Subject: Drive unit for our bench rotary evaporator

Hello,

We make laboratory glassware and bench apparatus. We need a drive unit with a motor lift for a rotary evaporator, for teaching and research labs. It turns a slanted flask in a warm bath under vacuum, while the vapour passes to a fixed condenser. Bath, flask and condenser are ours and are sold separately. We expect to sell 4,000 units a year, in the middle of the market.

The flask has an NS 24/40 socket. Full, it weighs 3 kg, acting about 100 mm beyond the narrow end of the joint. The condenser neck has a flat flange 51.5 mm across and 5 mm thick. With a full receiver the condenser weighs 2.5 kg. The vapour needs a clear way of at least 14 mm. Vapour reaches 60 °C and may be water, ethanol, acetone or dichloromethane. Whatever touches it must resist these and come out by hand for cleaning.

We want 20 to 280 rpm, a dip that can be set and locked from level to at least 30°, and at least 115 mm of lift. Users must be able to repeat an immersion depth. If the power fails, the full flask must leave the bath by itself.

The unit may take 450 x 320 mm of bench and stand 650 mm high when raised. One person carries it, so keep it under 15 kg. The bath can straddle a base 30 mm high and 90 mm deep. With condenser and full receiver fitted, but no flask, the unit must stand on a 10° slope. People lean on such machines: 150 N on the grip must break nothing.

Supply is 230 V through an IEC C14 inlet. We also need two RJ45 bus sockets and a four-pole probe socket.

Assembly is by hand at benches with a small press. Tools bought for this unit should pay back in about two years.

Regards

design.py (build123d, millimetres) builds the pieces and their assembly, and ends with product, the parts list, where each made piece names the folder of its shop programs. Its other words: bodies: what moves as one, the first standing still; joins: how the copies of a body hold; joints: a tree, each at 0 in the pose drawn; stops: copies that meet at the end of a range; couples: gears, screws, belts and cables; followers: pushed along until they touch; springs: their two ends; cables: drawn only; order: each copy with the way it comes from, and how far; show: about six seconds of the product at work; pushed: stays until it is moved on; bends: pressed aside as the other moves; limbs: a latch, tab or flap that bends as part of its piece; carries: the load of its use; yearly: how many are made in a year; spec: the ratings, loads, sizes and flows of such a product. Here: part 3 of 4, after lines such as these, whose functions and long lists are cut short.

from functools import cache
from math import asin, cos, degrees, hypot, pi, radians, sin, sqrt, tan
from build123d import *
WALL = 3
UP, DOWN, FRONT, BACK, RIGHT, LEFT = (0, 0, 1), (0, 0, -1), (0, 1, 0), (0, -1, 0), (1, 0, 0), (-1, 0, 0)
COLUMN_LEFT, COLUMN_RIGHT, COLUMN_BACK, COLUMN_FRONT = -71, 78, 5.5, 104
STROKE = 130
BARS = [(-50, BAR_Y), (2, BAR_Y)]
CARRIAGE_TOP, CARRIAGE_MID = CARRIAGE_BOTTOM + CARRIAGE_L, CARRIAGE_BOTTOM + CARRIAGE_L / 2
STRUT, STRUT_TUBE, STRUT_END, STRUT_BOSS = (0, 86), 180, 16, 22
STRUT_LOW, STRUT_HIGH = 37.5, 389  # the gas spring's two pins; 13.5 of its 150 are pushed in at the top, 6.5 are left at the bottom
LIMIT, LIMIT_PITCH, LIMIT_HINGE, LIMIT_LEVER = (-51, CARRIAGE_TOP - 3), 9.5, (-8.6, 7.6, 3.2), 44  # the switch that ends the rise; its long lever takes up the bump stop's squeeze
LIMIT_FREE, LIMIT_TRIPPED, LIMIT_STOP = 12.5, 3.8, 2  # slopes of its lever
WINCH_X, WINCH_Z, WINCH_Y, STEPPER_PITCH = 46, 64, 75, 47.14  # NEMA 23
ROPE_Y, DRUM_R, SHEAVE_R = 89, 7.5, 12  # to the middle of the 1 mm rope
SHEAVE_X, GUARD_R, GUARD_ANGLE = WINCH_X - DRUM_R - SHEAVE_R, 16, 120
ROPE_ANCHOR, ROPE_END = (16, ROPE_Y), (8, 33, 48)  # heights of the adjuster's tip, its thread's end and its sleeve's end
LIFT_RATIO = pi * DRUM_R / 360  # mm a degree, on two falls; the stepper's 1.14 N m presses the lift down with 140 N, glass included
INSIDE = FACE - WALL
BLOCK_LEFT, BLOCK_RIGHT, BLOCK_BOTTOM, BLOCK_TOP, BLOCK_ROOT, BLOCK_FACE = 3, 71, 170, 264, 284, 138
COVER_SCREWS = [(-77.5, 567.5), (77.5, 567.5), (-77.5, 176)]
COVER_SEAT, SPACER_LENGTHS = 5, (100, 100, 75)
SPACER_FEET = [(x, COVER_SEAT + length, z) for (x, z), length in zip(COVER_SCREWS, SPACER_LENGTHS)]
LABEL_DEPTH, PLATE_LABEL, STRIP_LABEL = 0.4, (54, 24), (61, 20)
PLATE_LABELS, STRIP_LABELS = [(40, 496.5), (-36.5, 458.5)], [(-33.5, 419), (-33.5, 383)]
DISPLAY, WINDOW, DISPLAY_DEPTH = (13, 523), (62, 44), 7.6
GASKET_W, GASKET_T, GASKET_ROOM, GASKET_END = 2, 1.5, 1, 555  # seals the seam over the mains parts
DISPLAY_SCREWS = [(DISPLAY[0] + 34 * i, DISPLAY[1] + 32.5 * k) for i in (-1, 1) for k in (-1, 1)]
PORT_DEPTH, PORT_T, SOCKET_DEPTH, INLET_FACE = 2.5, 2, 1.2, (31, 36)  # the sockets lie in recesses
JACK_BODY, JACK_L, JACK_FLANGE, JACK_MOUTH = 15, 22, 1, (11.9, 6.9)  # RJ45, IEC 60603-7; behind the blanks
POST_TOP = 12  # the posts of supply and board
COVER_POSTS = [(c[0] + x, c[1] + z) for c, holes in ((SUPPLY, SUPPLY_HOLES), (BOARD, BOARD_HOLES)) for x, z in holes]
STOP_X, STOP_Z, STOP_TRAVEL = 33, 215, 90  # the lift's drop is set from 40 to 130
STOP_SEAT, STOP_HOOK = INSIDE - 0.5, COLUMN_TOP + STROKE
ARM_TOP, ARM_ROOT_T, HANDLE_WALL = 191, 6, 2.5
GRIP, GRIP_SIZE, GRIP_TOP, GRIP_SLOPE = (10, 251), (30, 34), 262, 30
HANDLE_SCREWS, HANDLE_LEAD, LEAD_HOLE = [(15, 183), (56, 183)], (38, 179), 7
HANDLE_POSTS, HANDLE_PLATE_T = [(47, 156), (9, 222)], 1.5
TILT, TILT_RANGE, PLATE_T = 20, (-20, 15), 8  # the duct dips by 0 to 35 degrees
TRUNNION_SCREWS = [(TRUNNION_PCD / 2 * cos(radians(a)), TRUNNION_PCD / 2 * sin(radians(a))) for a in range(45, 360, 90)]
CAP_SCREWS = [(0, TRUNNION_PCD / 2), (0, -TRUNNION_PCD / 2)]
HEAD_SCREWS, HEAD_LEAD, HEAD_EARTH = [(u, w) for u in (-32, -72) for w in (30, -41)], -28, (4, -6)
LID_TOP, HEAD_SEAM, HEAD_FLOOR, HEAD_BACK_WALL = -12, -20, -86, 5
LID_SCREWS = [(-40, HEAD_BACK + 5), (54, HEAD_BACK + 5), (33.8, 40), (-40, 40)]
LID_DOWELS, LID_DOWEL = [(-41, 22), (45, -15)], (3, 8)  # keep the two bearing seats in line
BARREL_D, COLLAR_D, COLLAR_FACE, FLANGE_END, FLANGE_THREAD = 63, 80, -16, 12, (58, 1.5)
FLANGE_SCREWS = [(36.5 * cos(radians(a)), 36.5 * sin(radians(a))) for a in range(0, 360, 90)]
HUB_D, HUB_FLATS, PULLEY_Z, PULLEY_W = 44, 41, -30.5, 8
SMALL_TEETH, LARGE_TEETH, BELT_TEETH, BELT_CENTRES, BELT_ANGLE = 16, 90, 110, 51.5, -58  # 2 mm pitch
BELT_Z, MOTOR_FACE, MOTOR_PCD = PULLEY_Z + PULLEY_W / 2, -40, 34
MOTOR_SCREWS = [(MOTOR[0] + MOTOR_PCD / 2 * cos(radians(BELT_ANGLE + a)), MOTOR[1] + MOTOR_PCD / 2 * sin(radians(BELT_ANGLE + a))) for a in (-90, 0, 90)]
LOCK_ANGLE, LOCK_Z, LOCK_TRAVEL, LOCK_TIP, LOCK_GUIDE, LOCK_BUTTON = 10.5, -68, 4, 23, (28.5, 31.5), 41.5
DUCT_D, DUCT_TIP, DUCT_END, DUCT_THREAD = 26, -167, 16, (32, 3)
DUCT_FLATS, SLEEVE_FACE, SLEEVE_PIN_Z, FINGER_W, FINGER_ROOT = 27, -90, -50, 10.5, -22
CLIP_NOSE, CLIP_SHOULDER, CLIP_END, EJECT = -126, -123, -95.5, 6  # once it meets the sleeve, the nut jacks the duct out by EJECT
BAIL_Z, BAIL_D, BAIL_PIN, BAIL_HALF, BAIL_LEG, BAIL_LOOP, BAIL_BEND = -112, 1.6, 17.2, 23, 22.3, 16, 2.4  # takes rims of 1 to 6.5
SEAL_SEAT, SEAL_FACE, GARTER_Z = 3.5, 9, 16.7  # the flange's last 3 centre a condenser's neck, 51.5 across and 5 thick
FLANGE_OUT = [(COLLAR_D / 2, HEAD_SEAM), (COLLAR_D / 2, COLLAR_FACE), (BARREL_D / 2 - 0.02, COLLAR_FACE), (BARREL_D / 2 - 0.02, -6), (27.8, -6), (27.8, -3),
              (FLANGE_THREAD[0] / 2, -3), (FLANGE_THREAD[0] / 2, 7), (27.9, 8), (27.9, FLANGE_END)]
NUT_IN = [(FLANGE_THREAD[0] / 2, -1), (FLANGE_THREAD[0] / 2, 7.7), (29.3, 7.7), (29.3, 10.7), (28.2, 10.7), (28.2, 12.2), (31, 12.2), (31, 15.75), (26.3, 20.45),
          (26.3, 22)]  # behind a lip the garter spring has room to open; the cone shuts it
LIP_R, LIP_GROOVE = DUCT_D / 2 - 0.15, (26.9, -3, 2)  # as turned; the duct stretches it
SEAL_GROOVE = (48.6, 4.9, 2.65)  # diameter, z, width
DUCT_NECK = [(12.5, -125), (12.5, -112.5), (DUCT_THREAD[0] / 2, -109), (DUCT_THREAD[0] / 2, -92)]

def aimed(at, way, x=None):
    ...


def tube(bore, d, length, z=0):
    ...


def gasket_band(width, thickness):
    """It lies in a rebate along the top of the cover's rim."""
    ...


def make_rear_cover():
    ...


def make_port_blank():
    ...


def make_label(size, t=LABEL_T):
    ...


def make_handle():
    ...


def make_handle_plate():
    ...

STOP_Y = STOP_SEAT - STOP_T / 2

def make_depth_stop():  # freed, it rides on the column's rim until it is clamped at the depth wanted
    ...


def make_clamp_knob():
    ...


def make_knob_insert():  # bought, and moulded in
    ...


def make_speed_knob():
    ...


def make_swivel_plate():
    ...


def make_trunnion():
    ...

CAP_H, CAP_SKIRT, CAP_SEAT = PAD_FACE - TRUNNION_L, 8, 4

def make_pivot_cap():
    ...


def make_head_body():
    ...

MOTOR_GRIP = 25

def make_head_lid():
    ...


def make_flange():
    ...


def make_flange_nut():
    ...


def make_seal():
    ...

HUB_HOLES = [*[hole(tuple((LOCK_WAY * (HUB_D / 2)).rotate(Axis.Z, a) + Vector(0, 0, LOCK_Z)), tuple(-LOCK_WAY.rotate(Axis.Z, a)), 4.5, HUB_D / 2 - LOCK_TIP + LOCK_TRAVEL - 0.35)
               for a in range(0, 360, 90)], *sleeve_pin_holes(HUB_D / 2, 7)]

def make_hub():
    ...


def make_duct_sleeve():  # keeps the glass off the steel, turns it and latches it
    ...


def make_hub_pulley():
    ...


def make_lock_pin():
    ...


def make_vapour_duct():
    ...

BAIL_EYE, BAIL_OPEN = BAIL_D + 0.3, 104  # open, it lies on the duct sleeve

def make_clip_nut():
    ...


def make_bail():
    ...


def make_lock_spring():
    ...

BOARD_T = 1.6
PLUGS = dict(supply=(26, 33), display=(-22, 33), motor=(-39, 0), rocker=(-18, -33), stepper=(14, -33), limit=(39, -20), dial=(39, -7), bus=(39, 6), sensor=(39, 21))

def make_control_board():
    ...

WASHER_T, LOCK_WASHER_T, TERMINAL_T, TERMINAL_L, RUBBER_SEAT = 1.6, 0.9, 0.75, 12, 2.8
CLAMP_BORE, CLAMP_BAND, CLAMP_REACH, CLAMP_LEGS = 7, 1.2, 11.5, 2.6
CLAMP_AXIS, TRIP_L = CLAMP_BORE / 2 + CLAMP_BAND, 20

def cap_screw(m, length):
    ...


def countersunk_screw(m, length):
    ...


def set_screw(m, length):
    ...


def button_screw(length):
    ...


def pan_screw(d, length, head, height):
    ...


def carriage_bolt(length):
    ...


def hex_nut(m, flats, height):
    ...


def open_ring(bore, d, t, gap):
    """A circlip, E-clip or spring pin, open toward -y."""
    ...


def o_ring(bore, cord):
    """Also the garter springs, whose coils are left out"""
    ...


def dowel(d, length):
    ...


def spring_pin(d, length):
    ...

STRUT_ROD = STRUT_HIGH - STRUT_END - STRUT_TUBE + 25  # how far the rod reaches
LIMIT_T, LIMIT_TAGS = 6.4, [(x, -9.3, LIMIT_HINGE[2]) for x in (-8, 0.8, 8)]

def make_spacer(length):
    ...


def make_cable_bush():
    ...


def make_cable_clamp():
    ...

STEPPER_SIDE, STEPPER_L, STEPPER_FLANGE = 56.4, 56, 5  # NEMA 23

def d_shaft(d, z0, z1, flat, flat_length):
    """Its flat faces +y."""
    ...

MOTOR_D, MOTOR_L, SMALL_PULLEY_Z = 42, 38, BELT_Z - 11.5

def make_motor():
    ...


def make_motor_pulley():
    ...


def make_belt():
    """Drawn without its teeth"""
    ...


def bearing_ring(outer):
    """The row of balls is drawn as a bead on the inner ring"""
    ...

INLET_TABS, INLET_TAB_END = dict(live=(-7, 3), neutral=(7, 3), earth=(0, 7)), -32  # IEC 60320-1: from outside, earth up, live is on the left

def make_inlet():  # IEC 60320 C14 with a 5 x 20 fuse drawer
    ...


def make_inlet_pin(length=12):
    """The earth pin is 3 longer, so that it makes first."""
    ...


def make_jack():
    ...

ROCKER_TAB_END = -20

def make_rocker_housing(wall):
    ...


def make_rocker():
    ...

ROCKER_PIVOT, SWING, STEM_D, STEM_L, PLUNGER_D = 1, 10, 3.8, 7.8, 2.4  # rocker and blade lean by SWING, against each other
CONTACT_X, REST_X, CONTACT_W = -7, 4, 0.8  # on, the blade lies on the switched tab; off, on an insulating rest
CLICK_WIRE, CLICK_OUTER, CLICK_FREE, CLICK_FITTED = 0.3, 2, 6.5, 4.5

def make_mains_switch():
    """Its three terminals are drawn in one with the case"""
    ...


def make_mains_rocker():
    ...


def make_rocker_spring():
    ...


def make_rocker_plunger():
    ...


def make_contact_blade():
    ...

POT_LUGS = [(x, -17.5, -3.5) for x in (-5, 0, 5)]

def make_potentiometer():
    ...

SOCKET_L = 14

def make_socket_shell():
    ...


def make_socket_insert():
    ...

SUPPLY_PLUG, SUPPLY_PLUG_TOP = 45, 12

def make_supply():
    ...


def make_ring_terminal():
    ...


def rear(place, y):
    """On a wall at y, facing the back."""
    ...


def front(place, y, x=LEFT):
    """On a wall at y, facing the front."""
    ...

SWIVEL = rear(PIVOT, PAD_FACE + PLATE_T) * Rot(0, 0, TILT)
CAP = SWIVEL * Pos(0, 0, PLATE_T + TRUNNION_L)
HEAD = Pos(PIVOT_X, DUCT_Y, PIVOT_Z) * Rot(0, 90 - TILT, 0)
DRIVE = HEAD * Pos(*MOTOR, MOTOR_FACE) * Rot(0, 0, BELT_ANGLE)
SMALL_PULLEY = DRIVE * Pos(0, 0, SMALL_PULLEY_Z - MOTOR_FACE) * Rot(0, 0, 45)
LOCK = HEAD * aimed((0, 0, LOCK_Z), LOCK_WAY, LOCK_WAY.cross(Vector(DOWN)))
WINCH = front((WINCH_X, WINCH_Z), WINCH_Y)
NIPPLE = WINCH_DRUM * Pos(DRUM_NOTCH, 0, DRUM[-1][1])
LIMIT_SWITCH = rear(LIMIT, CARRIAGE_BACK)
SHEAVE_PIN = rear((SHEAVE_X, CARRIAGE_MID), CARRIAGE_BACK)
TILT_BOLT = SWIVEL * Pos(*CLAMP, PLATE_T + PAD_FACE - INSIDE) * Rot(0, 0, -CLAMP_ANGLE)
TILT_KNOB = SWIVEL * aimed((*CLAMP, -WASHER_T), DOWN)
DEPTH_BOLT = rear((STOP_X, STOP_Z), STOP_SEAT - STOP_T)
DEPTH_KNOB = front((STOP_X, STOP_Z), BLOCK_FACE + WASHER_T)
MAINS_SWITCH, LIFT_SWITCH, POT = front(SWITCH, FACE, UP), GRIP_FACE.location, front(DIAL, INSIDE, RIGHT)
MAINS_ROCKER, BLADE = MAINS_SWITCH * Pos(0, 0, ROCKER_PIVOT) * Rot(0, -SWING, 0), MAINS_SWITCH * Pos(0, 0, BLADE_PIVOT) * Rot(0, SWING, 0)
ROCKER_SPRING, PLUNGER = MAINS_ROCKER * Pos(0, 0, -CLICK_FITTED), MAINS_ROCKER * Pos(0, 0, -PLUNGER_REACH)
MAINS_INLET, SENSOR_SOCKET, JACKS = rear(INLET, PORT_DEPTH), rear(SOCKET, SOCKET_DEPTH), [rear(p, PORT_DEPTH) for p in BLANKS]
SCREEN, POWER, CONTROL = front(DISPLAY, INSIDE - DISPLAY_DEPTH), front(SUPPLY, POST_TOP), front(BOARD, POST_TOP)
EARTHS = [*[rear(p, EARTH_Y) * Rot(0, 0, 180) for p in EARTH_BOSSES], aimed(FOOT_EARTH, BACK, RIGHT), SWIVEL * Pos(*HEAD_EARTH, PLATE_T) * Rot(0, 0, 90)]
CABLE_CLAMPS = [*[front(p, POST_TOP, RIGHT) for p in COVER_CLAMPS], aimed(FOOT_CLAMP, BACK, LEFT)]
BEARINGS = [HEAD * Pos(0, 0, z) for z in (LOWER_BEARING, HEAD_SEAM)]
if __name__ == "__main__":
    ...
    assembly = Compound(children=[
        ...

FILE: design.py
        *[rear(p, INSIDE - DISPLAY_DEPTH - BOARD_T) * pan_screw(2.5, 6, 5, 2.1) for p in DISPLAY_SCREWS],  # Display screw
        MAINS_SWITCH * make_mains_switch(),  # Mains switch-1
        MAINS_ROCKER * make_mains_rocker(),  # Mains rocker-1
        ROCKER_SPRING * make_rocker_spring(),  # Rocker spring-1
        PLUNGER * make_rocker_plunger(),  # Rocker plunger-1
        BLADE * make_contact_blade(),  # Contact blade-1
        POT * make_potentiometer(),  # Potentiometer-1
        POT * d_shaft(6, -1.4, 20, 1.5, 10),  # Potentiometer shaft-1
        POT * Pos(0, 0, WALL) * hex_nut(7, 10, 2),  # Potentiometer nut-1
        POT * Pos(0, 0, WALL + 1) * make_speed_knob(),  # Speed knob-1
        *[place * tube(4.3, 8, LOCK_WASHER_T) for place in EARTHS],  # Lock washer
        *[place * Pos(0, 0, LOCK_WASHER_T) * make_ring_terminal() for place in EARTHS],  # Earth terminal
        *[place * Pos(0, 0, TERMINAL_T + LOCK_WASHER_T) * cap_screw(4, 8) for place in EARTHS],  # Earth screw
        *[place * Pos(-CLAMP_REACH, 0) * make_cable_clamp() for place in CABLE_CLAMPS],  # Cable clamp
        *[place * Pos(0, 0, CLAMP_LEGS) * pan_screw(3.5, 9.5, 6.6, 2.9) for place in CABLE_CLAMPS[:-1]],  # Upper clamp screw
        CABLE_CLAMPS[-1] * Pos(0, 0, CLAMP_LEGS) * cap_screw(4, 8),  # Lower clamp screw-1
        Location() * make_handle(),  # Handle-1
        *[rear(p, BLOCK_FACE - WALL) * cap_screw(5, 10) for p in HANDLE_SCREWS],  # Handle screw
        Pos(0, 0, BLOCK_BOTTOM) * make_handle_plate(),  # Handle plate-1
        *[aimed((*p, BLOCK_BOTTOM), DOWN) * button_screw(10) for p in HANDLE_POSTS],  # Plate screw
        *[place * make_cable_bush() for place in (rear(HANDLE_LEAD, BLOCK_FACE - WALL), SWIVEL * Pos(HEAD_LEAD, 0))],  # Cable bush
        LIFT_SWITCH * make_rocker_housing(HANDLE_WALL),  # Lift switch-1
        LIFT_SWITCH * Pos(0, 0, 1) * make_rocker(),  # Lift rocker-1
        Pos(STOP_X, STOP_Y, STOP_Z) * make_depth_stop(),  # Depth stop-1
        DEPTH_BOLT * carriage_bolt(40),  # Depth bolt-1
        TILT_BOLT * carriage_bolt(25),  # Tilt bolt-1
        *[place * Pos(0, 0, -WASHER_T) * tube(6.4, 12, WASHER_T) for place in (DEPTH_KNOB, TILT_KNOB)],  # Knob washer
        *[place * make_clamp_knob() for place in (DEPTH_KNOB, TILT_KNOB)],  # Clamp knob
        *[place * make_knob_insert() for place in (DEPTH_KNOB, TILT_KNOB)],  # Knob insert
        *[aimed(p, BACK, RIGHT) * make_spacer(SPACER_LENGTHS[0]) for p in SPACER_FEET[:2]],  # Long spacer
        aimed(SPACER_FEET[2], BACK, RIGHT) * make_spacer(SPACER_LENGTHS[2]),  # Short spacer-1
        Location() * make_rear_cover(),  # Rear cover-1
        Location() * gasket_band(GASKET_W, GASKET_T),  # Cover gasket-1
        *[rear(p, WALL) * button_screw(10) for p in COVER_SCREWS],  # Cover screw
        MAINS_INLET * make_inlet(),  # Mains inlet-1
        *[MAINS_INLET * Pos(*INLET_TABS[pole]) * make_inlet_pin() for pole in ("live", "neutral")],  # Inlet pin
        MAINS_INLET * Pos(*INLET_TABS["earth"]) * make_inlet_pin(15),  # Earth pin-1
        SENSOR_SOCKET * make_socket_shell(),  # Sensor socket-1
        SENSOR_SOCKET * make_socket_insert(),  # Socket insert-1
        SENSOR_SOCKET * Pos(0, 0, SOCKET_DEPTH - WALL - 2.5) * hex_nut(11, 14, 2.5),  # Socket nut-1
        *[place * make_jack() for place in JACKS],  # Bus jack
        *[place * Pos(0, 0, JACK_FLANGE) * make_port_blank() for place in JACKS],  # Port blank
        *[rear(p, LABEL_DEPTH) * make_label(PLATE_LABEL) for p in PLATE_LABELS],  # Rating label
        rear(STRIP_LABELS[0], LABEL_DEPTH) * make_label(STRIP_LABEL),  # Notice label-1
        POWER * make_supply(),  # Power supply-1
        CONTROL * make_control_board(),  # Control board-1
        *[front(p, POST_TOP + BOARD_T) * pan_screw(2.9, 9.5, 5.5, 2.4) for p in COVER_POSTS],  # Board screw
        SWIVEL * make_swivel_plate(),  # Swivel plate-1
        SWIVEL * Pos(0, 0, PLATE_T) * make_trunnion(),  # Trunnion-1
        *[SWIVEL * aimed((*p, 0), DOWN) * countersunk_screw(4, 16) for p in TRUNNION_SCREWS],  # Trunnion screw
        *[SWIVEL * Pos(*p, PLATE_T) * countersunk_screw(4, 16) for p in HEAD_SCREWS],  # Head screw
        CAP * make_pivot_cap(),  # Pivot cap-1
        *[CAP * Pos(*p, CAP_SEAT) * cap_screw(4, 12) for p in CAP_SCREWS],  # Cap screw
        HEAD * make_head_body(),  # Head body-1
        HEAD * make_head_lid(),  # Head lid-1
        *[HEAD * Pos(*p, LID_TOP) * countersunk_screw(3, 16) for p in LID_SCREWS],  # Lid screw
        *[HEAD * Pos(*p, HEAD_SEAM - LID_DOWEL[1] / 2) * dowel(*LID_DOWEL) for p in LID_DOWELS],  # Lid dowel
        HEAD * make_flange(),  # Flange-1
        *[HEAD * Pos(*p, LID_TOP) * countersunk_screw(3, 8) for p in FLANGE_SCREWS],  # Flange screw
        *[place * bearing_ring(True) for place in BEARINGS],  # Bearing outer ring
        *[place * bearing_ring(False) for place in BEARINGS],  # Bearing inner ring
        HEAD * make_hub(),  # Hub-1
        HEAD * make_duct_sleeve(),  # Duct sleeve-1

        *[HEAD * aimed(h["at"], h["along"]) * spring_pin(3, 8) for h in HUB_HOLES[-2:]],  # Sleeve pin
        HEAD * Pos(0, 0, PULLEY_Z) * make_hub_pulley(),  # Hub pulley-1
        DRIVE * make_motor(),  # Drive motor-1
        SMALL_PULLEY * d_shaft(5, 4 - MOTOR_L, 16, 0.5, 16),  # Drive motor shaft-1
        *[HEAD * Pos(*p, MOTOR_FACE + MOTOR_GRIP) * cap_screw(3, 30) for p in MOTOR_SCREWS],  # Drive motor screw
        SMALL_PULLEY * make_motor_pulley(),  # Motor pulley-1
        SMALL_PULLEY * aimed((0, 7, 3.5), FRONT) * set_screw(3, 5),  # Pulley screw-1
        HEAD * Pos(0, 0, BELT_Z) * Rot(0, 0, BELT_ANGLE) * make_belt(),  # Belt-1
        LOCK * make_lock_pin(),  # Lock pin-1
        LOCK * Pos(0, 0, LOCK_GUIDE[0] - 0.65) * open_ring(3.2, 7, 0.6, 2.7),  # Lock clip-1
        LOCK * Pos(0, 0, LOCK_GUIDE[1]) * make_lock_spring(),  # Lock spring-1
        HEAD * make_seal(),  # Vacuum seal-1
        HEAD * Pos(0, 0, SEAL_GROOVE[1] + SEAL_GROOVE[2] / 2) * o_ring(48, 2),  # Seal ring-1
        HEAD * Pos(0, 0, LIP_GROOVE[1] + LIP_GROOVE[2] / 2) * o_ring(LIP_GROOVE[0], 1.6),  # Lip spring-1
        HEAD * make_flange_nut(),  # Flange nut-1
        HEAD * Pos(0, 0, GARTER_Z) * o_ring(48, 5),  # Garter spring-1
        HEAD * make_vapour_duct(),  # Vapour duct-1
        HEAD * make_clip_nut(),  # Clip nut-1
        HEAD * Pos(0, 0, BAIL_Z) * make_bail(),  # Bail-1
    ])


# ---------------------------------------------------------------- Product

COUNT = {"Rubber foot": 5, "Foot screw": 5, "Column screw": 4, "Guide bar": 2, "Bar screw": 2, "Bridge screw": 2, "Bracket screw": 2, "Lift motor screw": 4, "Ball bush": 2,
         "Circlip": 4, "Carriage screw": 4, "Display screw": 4, "Handle screw": 2, "Long spacer": 2, "Cover screw": 3, "Inlet pin": 2, "Port blank": 2, "Rating label": 2, "Board screw": 8,
         "Trunnion screw": 4, "Head screw": 4, "Cap screw": 2, "Lid screw": 4, "Flange screw": 4, "Bearing outer ring": 2, "Bearing inner ring": 2, "Drive motor screw": 3,
         "Ballast screw": 2, "Keeper screw": 2, "Limit screw": 2, "Limit nut": 2, "Carriage dowel": 2, "Plate screw": 2, "Upper clamp screw": 3, "Bus jack": 2, "Lid dowel": 2, "Sleeve pin": 2}
PAINT, SHELL, KNOB, STEEL, ZINC = "#e6e4dd paint", "#e6e4dd plastic", "#1f2b4d plastic", "stainless steel", "zinc steel"
CASTING, STAINLESS, MILD = "aluminium A380", "stainless steel 303", "mild steel S235"


def copies(*names):
    return [c for name in names for c in ([name] if name[-1].isdigit() else [f"{name}-{i + 1}" for i in range(COUNT.get(name, 1))])]


def point(frame, *xyz):
    return [round(v, 3) for v in (frame * Pos(*xyz or (0, 0, 0))).position]


def way(frame, v=UP):
    return [round(c, 5) for c in (frame * Pos(*v)).position - frame.position]


def made(name, material, finish, **more):
    return {name: dict(folder=name.lower().replace(" ", "_"), material=material, finish=finish, **more)}


def standard(sold_as, *names, finish=ZINC):
    return {name: dict(bought=sold_as, finish=finish) for name in names}


def unit(sold_as, *pieces):
    """Pieces as (name, material, finish, grams, threads...)."""
    return {name: dict(bought=sold_as, material=material, finish=finish, grams=grams, **({"threads": threads} if threads else {})) for name, material, finish, grams, *threads in pieces}


def thread(male, d, pitch, start, end):
    return {"male": male, "d": d, "pitch": pitch, "from": start if isinstance(start, list) else [0, 0, start], "to": end if isinstance(end, list) else [0, 0, end]}


def spacer(name, length):
    return unit(f"hexagon spacer M4 x {length} + 6, male-female, 6 across flats", (name, ZINC, ZINC, round(0.24 * length), thread(True, 4, 0.7, 0, -6), thread(False, 4, 0.7, length, length - 10)))


def joint(name, kind, on, moves, frame, axis=UP, **more):
    return dict(name=name, type=kind, on=on, moves=moves, at=point(frame), axis=way(frame, axis), **more)


def put(names, source=None, travel=40, **more):
    names = [names] if isinstance(names, str) else names
    return {"put": names if names[0][0] == "@" else copies(*names), **({"from": list(source), "travel": travel} if source else {}), **more}


def group(name, source, travel, *steps):
    return [{"group": name, "steps": list(steps)}, put("@" + name, source, travel)]


def clamp_knob(i, travel):
    """The knob is not pushed on its insert but moulded round it"""
    return group(f"knob {i}", FRONT, travel, put(f"Knob insert-{i}"), put(f"Clamp knob-{i}", FRONT))


def act(name, moved, start, end, grip, at, curve, *by):
    return {"act": name, "joint": moved, "from": start, "to": end, "grip": grip, "at": at, "hold": "Foot-1", "by": list(by), "curve": curve, "source": "worked"}


def finger(i):
    """It bends aside as the duct passes."""
    turn = Rot(0, 0, 90 * i)
    ends = point(turn, 10, -FINGER_W / 2 - 0.1, FINGER_ROOT + 0.2), point(turn, 15, FINGER_W / 2 + 0.1, -7)
    return dict(name=f"finger {i + 1}", of="Duct sleeve-1", box=[list(map(f, *ends)) for f in (min, max)], at=point(HEAD * turn, 13.5, 0, FINGER_ROOT), axis=way(HEAD * turn, FRONT), range=[0, 3])


def wire(d, finish, *through):
    return dict(d=d, finish=finish, through=[[body, list(at), list(heading)] for body, at, heading in through])


def plug(name, heading=FRONT, dx=0, dy=0):
    return "lift", point(CONTROL * Pos(dx, dy), *PLUGS[name], BOARD_T + 7), heading


def inlet_tab(name):
    return "lift", point(MAINS_INLET, *INLET_TABS[name], INLET_TAB_END), FRONT


def switch_tab(x, heading):
    return "lift", point(MAINS_SWITCH, x, 0, ROCKER_TAB_END), heading


def supply_pin(end, y, heading=BACK):
    return "lift", point(POWER, end * SUPPLY_PLUG, y, SUPPLY_PLUG_TOP), heading


def earth_set(*sets):
    return [f"{name}-{i}" for i in sets for name in ("Lock washer", "Earth terminal", "Earth screw")]


def earth_tag(i, leaves):
    return (*["lift"] * 4, "stand", "head")[i], point(EARTHS[i], TERMINAL_L, 0, LOCK_WASHER_T + 1.7), way(EARTHS[i], RIGHT if leaves else LEFT)


def lift_loop(dx):
    """From the clamp on the cover to the clamp on the winch; it coils up behind the rope as the lift sinks."""
    return [(body, point(place * Pos(-CLAMP_REACH, 0, CLAMP_AXIS + dx * side)), DOWN) for body, place, side in zip(("lift", "stand"), CABLE_CLAMPS[::3], (-1, 1))]


def clamped(i, angle, heading=DOWN):
    """A wire's place in a clamp on the cover, which keeps its slack beside the bridge's way."""
    return "lift", point(CABLE_CLAMPS[i], 2.2 * cos(radians(angle)) - CLAMP_REACH, 0, CLAMP_AXIS + 2.2 * sin(radians(angle))), heading


def through_trunnion(w):
    return [("head", point(CAP, -42, w, 4.5), OUT), ("head", point(CAP, -20, w, 4.5), OUT), ("head", point(CAP, -8, w, -8), FRONT)]


OUT, IN, LOCK_OUT = way(HEAD), way(HEAD, DOWN), way(LOCK)
ROPE_TOP = ("lift", (SHEAVE_X, ROPE_Y, CARRIAGE_MID + SHEAVE_R), LEFT)
ROCKER_RUN = [(-24, 45, 327, FRONT), (-24, 95, 327, FRONT), (-20, 109, 314, DOWN), (12, 110, 275, DOWN), (13, 122, 230, DOWN), (24, 121, 190, DOWN),
              *[(HANDLE_LEAD[0], BLOCK_FACE + dy, HANDLE_LEAD[1], FRONT) for dy in (-8, 10)], (18, 222, 180, FRONT)]
CLIP_IN, CLIP_OUT_AT, CLIP_OFF = [360 * mm / DUCT_THREAD[1] for mm in (SLEEVE_FACE - CLIP_END, SLEEVE_FACE - CLIP_END + EJECT, DUCT_NECK[2][1] - CLIP_END)]
LEAD, EARTH_WIRE = "grey plastic", "#9acd32 plastic"

product = {
    "name": "Rotary evaporator drive unit with motor lift",
    "yearly": 4000,
    "pieces": {
        **made("Foot", CASTING, PAINT), **made("Housing", CASTING, PAINT), **made("Handle", CASTING, PAINT), **made("Pivot cap", CASTING, PAINT),
        **made("Head body", CASTING, PAINT), **made("Head lid", CASTING, PAINT),
        **made("Column", "aluminium 6063-T6", PAINT), **made("Carriage", "aluminium 6063-T6", "aluminium"), **made("Guide bar", "hardened shaft steel", "ground steel"),
        **made("Bridge", MILD, ZINC), **made("Winch bracket", MILD, ZINC), **made("Depth stop", "structural steel S355", ZINC), **made("Swivel plate", "aluminium 5052-H32", PAINT),
        **made("Drum", "aluminium 6061-T6", "aluminium"), **made("Sheave", "acetal (POM)", "white plastic"), **made("Trunnion", "aluminium 6061-T6", "dark grey anodised aluminium"),
        **made("Ballast", MILD, ZINC), **made("Rope keeper", "PA6", "black plastic"), **made("Handle plate", "aluminium 5052-H32", PAINT),
        **made("Display pane", "PET", "clear"), **made("Duct sleeve", "acetal (POM)", "white plastic"),
        **made("Rear cover", "PC-ABS V0", SHELL), **made("Port blank", "PC-ABS V0", "#e8e0c8 plastic"),
        **made("Rating label", "PET", "#c4c0c0 plastic"), **made("Notice label", "PET", "#dcdde2 plastic"),
        **made("Clamp knob", "PA6-GF30", KNOB), **made("Speed knob", "ABS", KNOB), **made("Hub pulley", "acetal (POM)", "white plastic"),
        **made("Hub", STAINLESS, STEEL), **made("Lock pin", STAINLESS, STEEL), **made("Flange", STAINLESS, STEEL, threads=[thread(True, *FLANGE_THREAD, FLANGE_OUT[6][1], FLANGE_OUT[8][1])]),
        **made("Flange nut", "aluminium 6061-T6", "anodised aluminium", threads=[thread(False, *FLANGE_THREAD, NUT_IN[0][1], NUT_IN[1][1])]),
        **made("Vacuum seal", "PTFE", "dark grey plastic"), **made("Lock spring", "stainless steel 304", STEEL),
        **made("Vapour duct", "borosilicate glass 3.3", "clear", threads=[thread(True, *DUCT_THREAD, DUCT_NECK[2][1], DUCT_NECK[3][1])]),
        **made("Clip nut", "PP", "#eeeeea plastic", threads=[thread(False, *DUCT_THREAD, CLIP_END, CLIP_SHOULDER + 0.5)]),
        **made("Bail", "stainless spring steel 301", STEEL, flexible=True), **made("Control board", "FR4", "green circuit board"),
        **standard("ISO4762 M8x20", "Bar screw"), **standard("ISO4762 M8x25", "Bridge screw"), **standard("ISO4762 M5x16", "Column screw", "Carriage screw", "Ballast screw"),
        **standard("ISO4762 M3x6", "Keeper screw"), **standard("ISO4017 M4x20", "Trip screw"), **standard("ISO4032 M4", "Trip nut", "Jam nut"), **standard("ISO10511 M4", "Rope nut"),
        **standard("ISO7045 M2x16", "Limit screw"), **standard("ISO4032 M2", "Limit nut"),
        **standard("ISO2338 5x14", "Carriage dowel", finish="ground steel"), **standard("ISO2338 3x8", "Lid dowel", finish="ground steel"),
        **standard("ISO4762 M5x10", "Bracket screw", "Handle screw"), **standard("ISO4762 M4x10", "Lift motor screw"), **standard("ISO4762 M4x8", "Earth screw", "Lower clamp screw"),
        **standard("ISO4762 M4x12", "Foot screw", "Cap screw", finish="blackened steel"), **standard("ISO4762 M3x30", "Drive motor screw", finish=STEEL),
        **standard("ISO7380 M4x10", "Cover screw", "Plate screw", finish=STEEL), **standard("ISO10642 M4x16", "Trunnion screw", "Head screw", finish=STEEL),
        **standard("ISO10642 M3x8", "Flange screw", finish=STEEL), **standard("ISO10642 M3x16", "Lid screw", finish=STEEL),
        **standard("ISO7045 M2.5x6", "Display screw"), **standard("TAPPING 2.9x9.5", "Board screw"), **standard("TAPPING 3.5x9.5", "Upper clamp screw"),
        **standard("ISO4026 M4x6", "Drum screw"), **standard("ISO4026 M3x5", "Pulley screw"), **standard("ISO7089 M6", "Knob washer", finish=STEEL),
        **unit("hexagon moulding insert M6 x 12, brass", ("Knob insert", "brass", "brass", 3.5, thread(False, 6, 1, 0, 12))), **standard("DIN6799 3.2", "Lock clip"),
        **standard("ORING 48x2", "Seal ring", finish="black rubber FKM"),
        **unit("carriage bolt M6 x 40, DIN 603, class 4.6, zinc plated", ("Depth bolt", ZINC, ZINC, 11, thread(True, 6, 1, -40, -22))),
        **unit("carriage bolt M6 x 25, DIN 603, class 4.6, zinc plated", ("Tilt bolt", ZINC, ZINC, 8, thread(True, 6, 1, -25, -7))),
        **unit("shoulder screw 6 x 10, M5, ISO 7379, 12.9", ("Sheave screw", "alloy steel 12.9", "blackened steel", 6, thread(True, 5, 0.8, 0, -9.5))),
        **unit("rubber foot 20 x 10, screw hole M4, 9 kg", ("Rubber foot", "rubber", "black rubber", 3)),
        **unit("rubber bump stop 20 x 15, 70 Shore A, stud M6 x 10", ("Bump stop", "rubber", "black rubber", 9, thread(True, 6, 1, 0, -10))),
        **unit("linear ball bearing LM20LUU, 20 x 32 x 80", ("Ball bush", "bearing steel", "ground steel", 180)),
        "Circlip": dict(bought="circlip DIN 471, 32 x 1.5", material="spring steel", finish="blackened steel", grams=3.5, flexible=True),
        **unit("gas spring with eyes 6/15, stroke 150, length 365, 180 N, piston throttled over its whole stroke to 0.1 m/s, outward by its own push and inward under 79 N beyond it", ("Gas spring tube", MILD, "black paint", 95),
               ("Gas spring rod", "steel C45", "chrome", 52)),
        **unit("spring pin 4 x 16, ISO 8752, slotted", ("Guard pin", "spring steel", "blackened steel", 1)),
        **unit("spring pin 6 x 22, ISO 8752, slotted", ("Gas spring pin", "spring steel", "blackened steel", 3)),
        **unit("spring pin 3 x 8, ISO 8752, slotted, stainless", ("Sleeve pin", "stainless spring steel 301", STEEL, 0.3)),
        **unit("serrated lock washer M4, DIN 6798 A, 4.3 x 8", ("Lock washer", ZINC, ZINC, 0.2)),  # it bites through paint and oxide; drawn without its teeth
        **unit(f"lever microswitch 20 x 10 x 6.4, lever {LIMIT_LEVER} long, changeover, solder tags", ("Limit switch", "pbt", "black plastic", 1.6), ("Limit lever", "stainless steel 301", STEEL, 0.4)),
        **unit("panel jack RJ45, 17 x 17, snap-in, with leads", ("Bus jack", "pbt", "black plastic", 5)),
        **unit("self-adhesive EPDM foam strip 2 x 1.5, 205 long", ("Cover gasket", "foam", "black foam", 0.1)),
        "Cable clamp": dict(bought="nylon P-clip 7 mm, 10 wide, M4, black", material="pa6", finish="black plastic", grams=0.7, flexible=True),
        **spacer("Long spacer", SPACER_LENGTHS[0]), **spacer("Short spacer", SPACER_LENGTHS[2]),
        **unit("cable bush for a 7 mm hole, 9 long", ("Cable bush", "rubber", "black rubber", 0.3)),
        **unit("swaged nipple 3 x 2.5 for 1 mm wire rope", ("Rope nipple", "brass", "brass", 0.2)),
        **unit("swaged threaded terminal M4 x 25 for 1 mm wire rope", ("Rope adjuster", STAINLESS, STEEL, 3, thread(True, 4, 0.7, *ROPE_END[:2]))),
        **unit("stepper motor NEMA 23, 56 long, 1.2 N m, 1.4 A 3.6 ohm, for a 24 V chopper, with encoder, D shaft 8",
               ("Lift motor", "laminated steel", "black paint", 700), ("Lift motor shaft", STAINLESS, "ground steel", 25)),
        **unit("brushless DC motor 42 x 38, 24 V 15 W, 0.08 N m at 1800 rpm, with driver and speed sensor, D shaft 5",
               ("Drive motor", "laminated steel", "black paint", 240, *[thread(False, 3, 0.5, point(Rot(0, 0, a), MOTOR_PCD / 2, 0, 0), point(Rot(0, 0, a), MOTOR_PCD / 2, 0, -6)) for a in range(0, 360, 90)]),
               ("Drive motor shaft", STAINLESS, "ground steel", 8)),
        **unit(f"toothed pulley, 2 mm pitch, {SMALL_TEETH} teeth, 6 mm belt, bore 5, hub 14", ("Motor pulley", "aluminium 6061", "aluminium", 4, thread(False, 3, 0.5, [0, 2.5, 3.5], [0, 7, 3.5]))),
        "Belt": dict(bought=f"timing belt round-tooth 2 mm, 6 wide, endless, {2 * BELT_TEETH} long, {BELT_TEETH} teeth", material="rubber", finish="black rubber", grams=1.7, flexible=True),
        **unit("thin section ball bearing 40 x 52 x 7, 6808, sealed", ("Bearing outer ring", "bearing steel", "ground steel", 17), ("Bearing inner ring", "bearing steel", "ground steel", 15)),
        "Garter spring": dict(bought="garter spring ring 48 x 5, stainless", material="stainless steel 304", finish=STEEL, grams=6),
        "Lip spring": dict(bought="garter spring ring 25 x 1.6, stainless, 2 N", material="stainless steel 304", finish=STEEL, grams=0.4, flexible=True),
        **unit("mains inlet IEC C14, 250 V 10 A, with fuse 5 x 20 T1.6 A, snap-in", ("Mains inlet", "pa6", "black plastic", 14), ("Inlet pin", "brass", "nickel", 1),
               ("Earth pin", "brass", "nickel", 1.2)),
        **unit(f"mains rocker switch 21 x 15, lit green, 230 V 6 A, snap-in, 3 N, with plunger spring {CLICK_WIRE} x {CLICK_OUTER}, free length {CLICK_FREE}, 2.1 N/mm",
               ("Mains switch", "pa66", "black plastic", 3), ("Mains rocker", "pc", "green plastic", 1), ("Rocker spring", "spring steel", ZINC, 0.03),
               ("Rocker plunger", "pa66", "white plastic", 0.03), ("Contact blade", "brass", "silver", 0.3)),
        **unit("rocker switch 21 x 15, (on)-off-(on), spring return, 24 V", ("Lift switch", "pa66", "black plastic", 3), ("Lift rocker", "pa66", "black plastic", 1)),
        **unit("potentiometer 10k linear, 16 mm, bush M7, D shaft 6 x 20", ("Potentiometer", ZINC, ZINC, 6.5, thread(True, 7, 0.75, 1, 7)), ("Potentiometer shaft", "aluminium", "aluminium", 1.6),
               ("Potentiometer nut", "brass", "nickel", 0.8, thread(False, 7, 0.75, 0, 2))),
        **unit("round panel socket, 4 poles, bush M11", ("Sensor socket", "brass", "nickel", 2.5, thread(True, 11, 0.75, -1, -SOCKET_L)), ("Socket insert", "pa66", "black plastic", 1),
               ("Socket nut", "brass", "nickel", 1.5, thread(False, 11, 0.75, 0, 2.5))),
        **unit("graphic LCD module 128 x 64, 78 x 70, backlit, 5 V 0.4 W", ("Display", "glass and circuit board", "#7fa8e0 lit plastic", 48)),
        **unit("open frame power supply 230 V to 24 V, 2.5 A, 60 W", ("Power supply", "circuit board", "green circuit board", 130)),
        **unit("crimp ring terminal M4, bare, 0.5-1.5 mm2", ("Earth terminal", "copper, tinned", "tin", 0.6)),
    },
    "bodies": {
        "stand": copies("Foot"),
        "lift": copies("Carriage", "Ball bush", "Circlip", "Sheave screw", "Guard pin", "Gas spring tube", "Gas spring pin-2", "Limit switch", "Limit screw", "Limit nut", "Carriage dowel",
                       "Carriage screw", "Housing", "Display pane", "Display", "Display screw", "Mains switch", "Potentiometer", "Potentiometer nut", *earth_set(1, 2, 3, 4),
                       "Cable clamp-1", "Cable clamp-2", "Cable clamp-3", "Upper clamp screw", "Handle", "Handle screw", "Handle plate", "Plate screw", "Cable bush-1", "Lift switch",
                       "Knob washer-1", "Long spacer", "Short spacer", "Rear cover", "Cover gasket", "Cover screw", "Mains inlet", "Inlet pin", "Earth pin", "Sensor socket", "Socket insert",
                       "Socket nut", "Bus jack", "Port blank", "Rating label", "Notice label", "Power supply", "Control board", "Board screw"),
        "winch": copies("Lift motor shaft", "Drum", "Drum screw", "Rope nipple"), "sheave": copies("Sheave"), "limit lever": copies("Limit lever"),
        "depth stop": copies("Depth stop"), "depth bolt": copies("Depth bolt"), "depth knob": ["Clamp knob-1", "Knob insert-1"],
        "head": copies("Swivel plate", "Trunnion", "Trunnion screw", "Head screw", "Pivot cap", "Cap screw", "Knob washer-2", "Head body", "Head lid", "Lid screw", "Lid dowel", "Flange",
                       "Flange screw", "Bearing outer ring", "Drive motor", "Drive motor screw", "Cable bush-2", *earth_set(6), "Belt", "Lock spring", "Vacuum seal", "Seal ring", "Lip spring"),
        "tilt bolt": copies("Tilt bolt"), "tilt knob": ["Clamp knob-2", "Knob insert-2"], "rotor": copies("Drive motor shaft", "Motor pulley", "Pulley screw"),
        "hub": copies("Hub", "Bearing inner ring", "Duct sleeve", "Sleeve pin", "Hub pulley"), "duct": copies("Vapour duct"), "clip nut": copies("Clip nut"), "bail": copies("Bail"),
        "lock": copies("Lock pin", "Lock clip"), "flange nut": copies("Flange nut", "Garter spring"),
        "speed knob": copies("Potentiometer shaft", "Speed knob"), "mains rocker": copies("Mains rocker", "Rocker spring"), "lift rocker": copies("Lift rocker"),
        "plunger": copies("Rocker plunger"), "contact blade": copies("Contact blade"),
    },
    "joins": [
        *[[c, "Rear cover-1", "snap"] for c in copies("Mains inlet", "Bus jack")], *[[c, "Rear cover-1", "glue"] for c in copies("Rating label", "Notice label", "Cover gasket")],
        *[[f"Port blank-{i}", f"Bus jack-{i}", "press"] for i in (1, 2)], ["Display pane-1", "Housing-1", "glue"],
        ["Mains switch-1", "Housing-1", "snap"], ["Lift switch-1", "Handle-1", "snap"], ["Speed knob-1", "Potentiometer shaft-1", "press"],
        *[[f"Knob insert-{i}", f"Clamp knob-{i}", "overmould"] for i in (1, 2)], *[[c, "Hub-1", "press"] for c in copies("Bearing inner ring", "Sleeve pin")],
        ["Socket insert-1", "Sensor socket-1", "crimp"], *[[c, "Carriage-1", "press"] for c in copies("Guard pin", "Carriage dowel", "Gas spring pin-2")],
        ["Gas spring pin-1", "Foot-1", "press"], ["Seal ring-1", "Flange-1", "press"], *[[c, "Head body-1", "press"] for c in copies("Lid dowel")],
        ["Drum screw-1", "Drum-1", "glue"], ["Pulley screw-1", "Motor pulley-1", "glue"], ["Sheave screw-1", "Carriage-1", "glue"],  # thread lock
        *[[c, "Drive motor-1", "glue"] for c in copies("Drive motor screw")], *[[c, "Winch bracket-1", "glue"] for c in copies("Lift motor screw")],
        ["Cable bush-1", "Housing-1", "press"], ["Cable bush-2", "Head body-1", "press"],
        *[[f"Circlip-{i + 1}", f"Ball bush-{i // 2 + 1}", "snap"] for i in range(4)],
    ],
    "joints": [
        joint("lift", "slide", "stand", "lift", Pos(*BARS[0], CARRIAGE_MID), range=[-STROKE, 0]),
        joint("winch", "hinge", "stand", "winch", WINCH, DOWN, range=[0, STROKE / LIFT_RATIO]),
        joint("sheave", "hinge", "lift", "sheave", SHEAVE_PIN),
        joint("limit", "hinge", "lift", "limit lever", LIMIT_SWITCH * Pos(LIMIT_HINGE), DOWN, range=[LIMIT_TRIPPED - LIMIT_FREE, LIMIT_TRIPPED - LIMIT_STOP]),
        joint("depth", "slide", "lift", "depth stop", Pos(STOP_X, STOP_Y, STOP_Z), DOWN, range=[0, STOP_TRAVEL], after={"depth clamp": 180}, holds_by=["Depth stop-1", "Housing-1"]),
        joint("depth bolt", "slide", "lift", "depth bolt", DEPTH_BOLT, range=[0, 0.5], after={"depth clamp": 180}),
        joint("depth clamp", "screw", "depth bolt", "depth knob", DEPTH_KNOB, pitch=1, range=[0, 3800], comes_out=True),
        joint("tilt", "hinge", "lift", "head", SWIVEL, range=list(TILT_RANGE), after={"tilt clamp": 180}, holds_by=["Swivel plate-1", "Housing-1"]),
        joint("tilt bolt", "slide", "head", "tilt bolt", TILT_BOLT, range=[0, 0.5], after={"tilt clamp": 180}),
        joint("tilt clamp", "screw", "tilt bolt", "tilt knob", TILT_KNOB, pitch=1, range=[0, 3800], comes_out=True),
        joint("motor", "hinge", "head", "rotor", DRIVE),
        joint("rotation", "hinge", "head", "hub", HEAD),
        joint("duct", "slide", "hub", "duct", HEAD, DOWN, range=[0, DUCT_END - SLEEVE_FACE], comes_out=True, holds_by=["Duct sleeve-1", "Vapour duct-1"]),
        joint("clip", "screw", "duct", "clip nut", HEAD * Pos(0, 0, CLIP_END), pitch=DUCT_THREAD[1], range=[CLIP_OFF, CLIP_OUT_AT], after={"duct": EJECT}, comes_out=True),
        joint("bail", "hinge", "clip nut", "bail", HEAD * Pos(0, 0, BAIL_Z), BACK, range=[0, BAIL_OPEN], holds_by=["Bail-1", "Clip nut-1"]),
        joint("lock", "slide", "head", "lock", LOCK, DOWN, range=[0, LOCK_TRAVEL]),
        joint("flange nut", "screw", "head", "flange nut", HEAD, pitch=FLANGE_THREAD[1], range=[-480, 3200], comes_out=True),
        joint("speed", "hinge", "lift", "speed knob", POT, DOWN, range=[-150, 150]),
        joint("mains", "hinge", "lift", "mains rocker", MAINS_ROCKER, FRONT, range=[0, 2 * SWING], holds_by=["Rocker plunger-1", "Contact blade-1"]),
        joint("contact", "hinge", "lift", "contact blade", BLADE, BACK, range=[0, 2 * SWING]),
        joint("plunger", "slide", "mains rocker", "plunger", PLUNGER, range=[0, 0.5]),
        joint("lift key", "hinge", "lift", "lift rocker", LIFT_SWITCH * Pos(0, 0, 1), FRONT, range=[-10, 10]),
    ],
    "stops": [{"joint": "lift", "at": 0, "between": ["Carriage-1", "Bump stop-1"]}, {"joint": "lift", "at": -STROKE, "between": ["Depth stop-1", "Column-1"]},
              *[{"joint": "tilt", "at": a, "between": ["Tilt bolt-1", "Housing-1"]} for a in TILT_RANGE],
              *[{"joint": "depth", "at": z, "between": ["Depth stop-1", "Depth bolt-1"]} for z in (0, STOP_TRAVEL)],
              *[{"joint": "mains", "at": a, "between": ["Mains rocker-1", "Mains switch-1"]} for a in (0, 2 * SWING)]],
    "followers": [{"joint": "limit", "between": ["Limit lever-1", "Trip screw-1"], "toward": -1},
                  {"joint": "contact", "between": ["Contact blade-1", "Mains rocker-1"], "pushed": True},
                  {"joint": "plunger", "between": ["Rocker plunger-1", "Contact blade-1"], "toward": -1},
                  *[{"joint": f"finger {i + 1}", "between": [f"finger {i + 1}", "Vapour duct-1"], "toward": -1} for i in range(4)]],
    "limbs": [finger(i) for i in range(4)],
    "couples": [{"follows": "rotation", "drive": "motor", "between": ["Hub pulley-1", "Motor pulley-1"], "belt": "Belt-1"},
                {"follows": "lift", "drive": "winch", "ratio": -LIFT_RATIO, "drum": "Drum-1", "cable": True}],  # the rope also turns the sheave
    "bends": [["Bail-1", "Clip nut-1"]],
    "springs": [{"copy": "Lock spring-1", "from": ["head", point(LOCK, 0, 0, LOCK_GUIDE[1])], "to": ["lock", point(LOCK, 0, 0, LOCK_BUTTON)]},
                {"copy": "Rocker spring-1", "from": ["mains rocker", point(MAINS_ROCKER)], "to": ["plunger", point(ROCKER_SPRING)]},
                {"copy": "Gas spring rod-1", "from": ["stand", [*STRUT, STRUT_LOW]], "to": ["lift", [*STRUT, STRUT_ROD]]}],  # gas pushes it: 183 N raised, 222 N lowered
    "cables": [
        # One wire rope in two lengths, without the two to eight turns that lie on the drum
        wire(1, STEEL, ("winch", point(NIPPLE), BACK), ("stand", (WINCH_X - DRUM_R, ROPE_Y, WINCH_Z + 5), UP),
             ("lift", (SHEAVE_X + SHEAVE_R, ROPE_Y, CARRIAGE_MID), UP), ROPE_TOP),
        wire(1, STEEL, ROPE_TOP, ("lift", (SHEAVE_X - SHEAVE_R, ROPE_Y, CARRIAGE_MID), DOWN), ("stand", (*ROPE_ANCHOR, ROPE_END[2]), DOWN)),
        # Live passes the fuse inside the inlet, and each thick grey lead has several cores
        wire(2, "brown plastic", inlet_tab("live"), clamped(1, 0), ("lift", (70, 50, 500), FRONT), switch_tab(0, FRONT)),
        wire(2, "brown plastic", switch_tab(CONTACT_X, BACK), ("lift", (60, 70, 522), BACK), clamped(1, 60), ("lift", (34, 36, 480), LEFT), supply_pin(-1, 6)),
        wire(2, "blue plastic", inlet_tab("neutral"), clamped(1, 180), ("lift", (36, 36, 474), LEFT), supply_pin(-1, 0)),
        wire(2, "blue plastic", inlet_tab("neutral"), clamped(1, 300), ("lift", (68, 48, 495), FRONT), ("lift", (74, 72, 512), UP), switch_tab(-CONTACT_X, FRONT)),
        wire(2, EARTH_WIRE, inlet_tab("earth"), clamped(1, 120), ("lift", (52, 50, 498), FRONT), earth_tag(0, False)),
        wire(2, EARTH_WIRE, earth_tag(1, True), ("lift", (48, 60, 522), BACK), clamped(1, 240), ("lift", (38, 36, 468), LEFT), supply_pin(-1, -6)),
        wire(2, EARTH_WIRE, earth_tag(2, True), ("lift", (27, 70, 440), DOWN), ("lift", (27, 30, 385), DOWN), *lift_loop(-2.4), earth_tag(4, False)),
        wire(2, EARTH_WIRE, earth_tag(3, True), ("lift", (30, 60, 458), BACK), ("lift", (14, 26, 430), DOWN), *through_trunnion(4), ("head", point(SWIVEL, 0, 12, PLATE_T + 12), FRONT), earth_tag(5, False)),
        *[wire(1.6, finish, supply_pin(1, dz, FRONT), ("lift", (-66 + dz, 41, 440), DOWN), plug("supply", BACK, dz)) for finish, dz in (("red plastic", 2), ("black plastic", -2))],
        wire(4, LEAD, plug("display"), ("lift", (10, 33, 425), RIGHT), ("lift", (22, 50, 440), FRONT), ("lift", point(SCREEN, -12, -28, -BOARD_T), FRONT)),
        *[wire(1, LEAD, plug("dial", FRONT, 0, 2.5 * i), ("lift", (i - 79, 34, 415), UP), ("lift", (i - 79, 30, 490), UP), clamped(2, 90 * i + 90, UP), ("lift", (i - 75, 60, 540), FRONT),
               ("lift", (i - 73, 104, 548), FRONT), ("lift", point(POT, *POT_LUGS[i + 1]), DOWN)) for i in (-1, 0, 1)],
        *[wire(1, LEAD, plug("limit", FRONT, 0, 1.25 * i), ("lift", (-76, 54, 362 + i), FRONT), ("lift", (-68, 84, 370 + i), RIGHT), ("lift", point(LIMIT_SWITCH, *tag), UP))
          for i, tag in zip((1, -1), LIMIT_TAGS[::2])],
        wire(3, LEAD, plug("sensor"), ("lift", (-72, 40, 440), UP), ("lift", (-68, 34, 510), UP), ("lift", point(SENSOR_SOCKET, 0, 0, -SOCKET_L), BACK)),
        wire(3, LEAD, plug("bus"), ("lift", (-76, 40, 440), UP), ("lift", (-72, 36, 505), UP), ("lift", (-48, 33, 543), RIGHT), ("lift", point(JACKS[0], -3, 0, -JACK_L), BACK)),
        wire(3, LEAD, ("lift", point(JACKS[0], 3, 0, -JACK_L), FRONT), ("lift", point(JACKS[1], 0, 0, -JACK_L), BACK)),
        wire(4.5, LEAD, plug("stepper"), ("lift", (0, 31, 366), RIGHT), *lift_loop(1.1), ("stand", (WINCH_X + 8, 45, 104), BACK), ("stand", point(WINCH, 0, STEPPER_SIDE / 2, 8 - STEPPER_L), DOWN)),
        *[wire(1, LEAD, plug("rocker", FRONT, -2.5 * i), *[("lift", (x + i, y, z), heading) for x, y, z, heading in ROCKER_RUN], ("lift", point(LIFT_SWITCH, 7 * i, 0, ROCKER_TAB_END), UP))
          for i in (-1, 0, 1)],
        wire(4, LEAD, plug("motor"), *through_trunnion(0),
             ("head", point(SWIVEL, -12, 0, PLATE_T + 2), FRONT), ("head", point(SWIVEL, HEAD_LEAD + 8, 0, PLATE_T / 2), IN), ("head", point(SWIVEL, HEAD_LEAD, 0, -3), FRONT),
             ("head", point(HEAD, -2, -60, -50), IN), ("head", point(DRIVE, 0, -MOTOR_D / 2, 8 - MOTOR_L), way(DRIVE, FRONT))),
    ],
    "order": [
        put("Foot"), put("Rubber foot", DOWN), put("Foot screw", DOWN), put(["Gas spring tube", "Gas spring rod"], UP), put("Gas spring pin-1", LEFT),
        *group("winch", UP, 60, put("Winch bracket"), put(["Lift motor", "Lift motor shaft"], BACK, 70), put("Lift motor screw", BACK, 70), put("Drum", FRONT), put("Drum screw", UP, 70),
               put("Rope nipple", FRONT), put("Rope keeper", FRONT), put("Keeper screw", FRONT), *[put(c, BACK, 70) for c in (*earth_set(5), "Cable clamp-4", "Lower clamp screw")]),
        put("Bracket screw", DOWN), put("Guide bar", UP, 100), put("Bar screw", DOWN), put("Ballast", UP), put("Ballast screw", DOWN),
        *group("adjuster", UP, 40, put("Rope adjuster"), put("Jam nut", DOWN)), put("Rope nut", DOWN), put("Column", UP, 400), put("Column screw", DOWN),
        *group("carriage", UP, 100, put("Carriage"), put("Ball bush", UP, 80), put(["Circlip-1", "Circlip-3"], DOWN), put(["Circlip-2", "Circlip-4"], UP),
               put(["Guard pin", "Carriage dowel"], FRONT), put(["Limit switch", "Limit lever"], UP), put("Limit screw", FRONT),
               put("Limit nut", path=[[0, -4, 0], [0, 0, 30]])),
        put("Gas spring pin-2", RIGHT), *group("bridge", UP, 40, put("Bridge"), put("Bump stop", DOWN), put("Trip nut", UP), put("Trip screw", UP)), put("Bridge screw", UP),
        put("Sheave", RIGHT), put("Sheave screw", path=[[0, -21, 0], [40, 0, 0]]),  # with the rope in its groove
        *group("housing", FRONT, 220, put("Housing"), put("Display pane", FRONT), put("Display", BACK, 110), put("Display screw", BACK, 110),
               put(["Mains switch", "Mains rocker", "Rocker spring", "Rocker plunger", "Contact blade"], FRONT, 50),
               put(["Potentiometer", "Potentiometer shaft"], BACK, 120), put("Potentiometer nut", FRONT), put("Speed knob", FRONT), *[put(c, BACK, 110) for c in earth_set(1, 2, 3, 4)],
               put(["Long spacer", "Short spacer"], BACK, 110), put("Depth stop", BACK, 120), put("Depth bolt", BACK, 140), put("Knob washer-1", FRONT),
               *clamp_knob(1, 40), put("Handle", FRONT), put(["Handle screw", "Cable bush-1"], BACK, 140),
               put(["Lift switch", "Lift rocker"], way(LIFT_SWITCH), 60), put("Handle plate", DOWN), put("Plate screw", DOWN)),
        put("Carriage screw", BACK, 130), put("Tilt bolt", BACK, 150, aside={"Depth stop-1": [0, 0, -20]}),

        *group("head", FRONT, 260, put("Head lid"), put("Flange", IN, 60), put("Flange screw", OUT),
               *group("hub", IN, 60, put("Hub"), put("Hub pulley", OUT), put(["Bearing outer ring-2", "Bearing inner ring-2"], OUT),
                      put("Duct sleeve", IN, 90), put("Sleeve pin-1", way(HEAD, LEFT)), put("Sleeve pin-2", way(HEAD, RIGHT))),
               *group("motor", IN, 80, put(["Drive motor", "Drive motor shaft"]), put("Motor pulley", OUT), put("Pulley screw", way(SMALL_PULLEY, FRONT))),
               put("Drive motor screw", OUT, 70), put("Belt", in_place="wound"),
               *group("cup", IN, 100, put("Head body"), put("Lid dowel", OUT), put(["Bearing outer ring-1", "Bearing inner ring-1"], OUT, 70), put("Lock spring", LOCK_OUT), put("Lock pin", LOCK_OUT),
                      put("Lock clip", OUT, 60), put("Cable bush-2", BACK)), put("Lid screw", OUT, 60),
               *group("swivel", BACK, 40, put("Swivel plate"), *[put(c, BACK) for c in earth_set(6)], put("Trunnion", BACK), put("Trunnion screw", FRONT)), put("Head screw", BACK, 130)),
        put("Knob washer-2", FRONT, 160), *clamp_knob(2, 160),
        *group("cover", BACK, 80, put("Rear cover"), put("Cover gasket", FRONT), put(["Mains inlet", "Inlet pin", "Earth pin"], BACK, 50), put(["Sensor socket", "Socket insert"], BACK), put("Socket nut", FRONT),
               put("Bus jack", BACK), put("Port blank", BACK), put(["Rating label", "Notice label"], BACK),
               put(["Power supply", "Control board", "Cable clamp-1", "Cable clamp-2", "Cable clamp-3"], FRONT), put(["Board screw", "Upper clamp screw"], FRONT)),
        put("Cover screw", BACK, 60), put("Pivot cap", BACK, 60), put("Cap screw", BACK, 60),
        put("Vapour duct", IN, 200), *group("clip", IN, 200, put("Clip nut"), put("Bail", in_place="opened")),
        *group("seal", OUT, 120, put("Vacuum seal"), put(["Seal ring", "Lip spring"], in_place="opened")),
        *group("nut", OUT, 120, put("Flange nut"), put("Garter spring", in_place="opened")),
    ],
    "show": [{"move": {"mains": 20}, "seconds": 0.4}, {"light": True, "seconds": 0.3}, {"move": {"speed": 90}, "seconds": 0.5},
             {"move": {"motor": 2025, "winch": 90 / LIFT_RATIO}, "seconds": 2}, {"move": {"motor": 4050}, "seconds": 1.3, "steady": True}, {"move": {"motor": 6075, "winch": 0}, "seconds": 2}],
    "carries": [{"on": ["Vapour duct-1"], "newtons": 30}, {"on": ["Flange nut-1"], "newtons": 25}],
    "spec": {
        "volts": 230, "watts": 60, "rpm": 280,
        "mates": [["Vapour duct-1", "NS 24/40 cone"]], "wetted": ["Vapour duct-1", "Vacuum seal-1"], "meets": ["water", "ethanol", "acetone", "dichloromethane"],
        "flows": [{"of": "solvent vapour", "in": point(HEAD, 0, 0, DUCT_TIP + 2), "out": point(HEAD, 0, 0, DUCT_END - 2), "bore": 15}],
        "work": [{"drive": "winch", "by": "motor", "out": "lift", "travel": STROKE, "newtons": 56, "rated": 1140}],  # a dipped flask's buoyancy, 20, and the throttle at 45 mm/s, 36, on top of the gas spring; the torque at 1.88 A peak
        "loads": [{"on": "Vapour duct-1", "newtons": 30, "way": list(DOWN), "at": point(HEAD, 0, 0, DUCT_TIP - 100)},  # the middle of a filled 3 l flask
                  {"on": "Handle-1", "newtons": 150, "way": list(DOWN), "at": [*GRIP, GRIP_TOP]}, {"on": "Depth stop-1", "newtons": 250, "way": list(UP), "at": [STOP_X, COLUMN_FRONT - 1, STOP_HOOK]}],
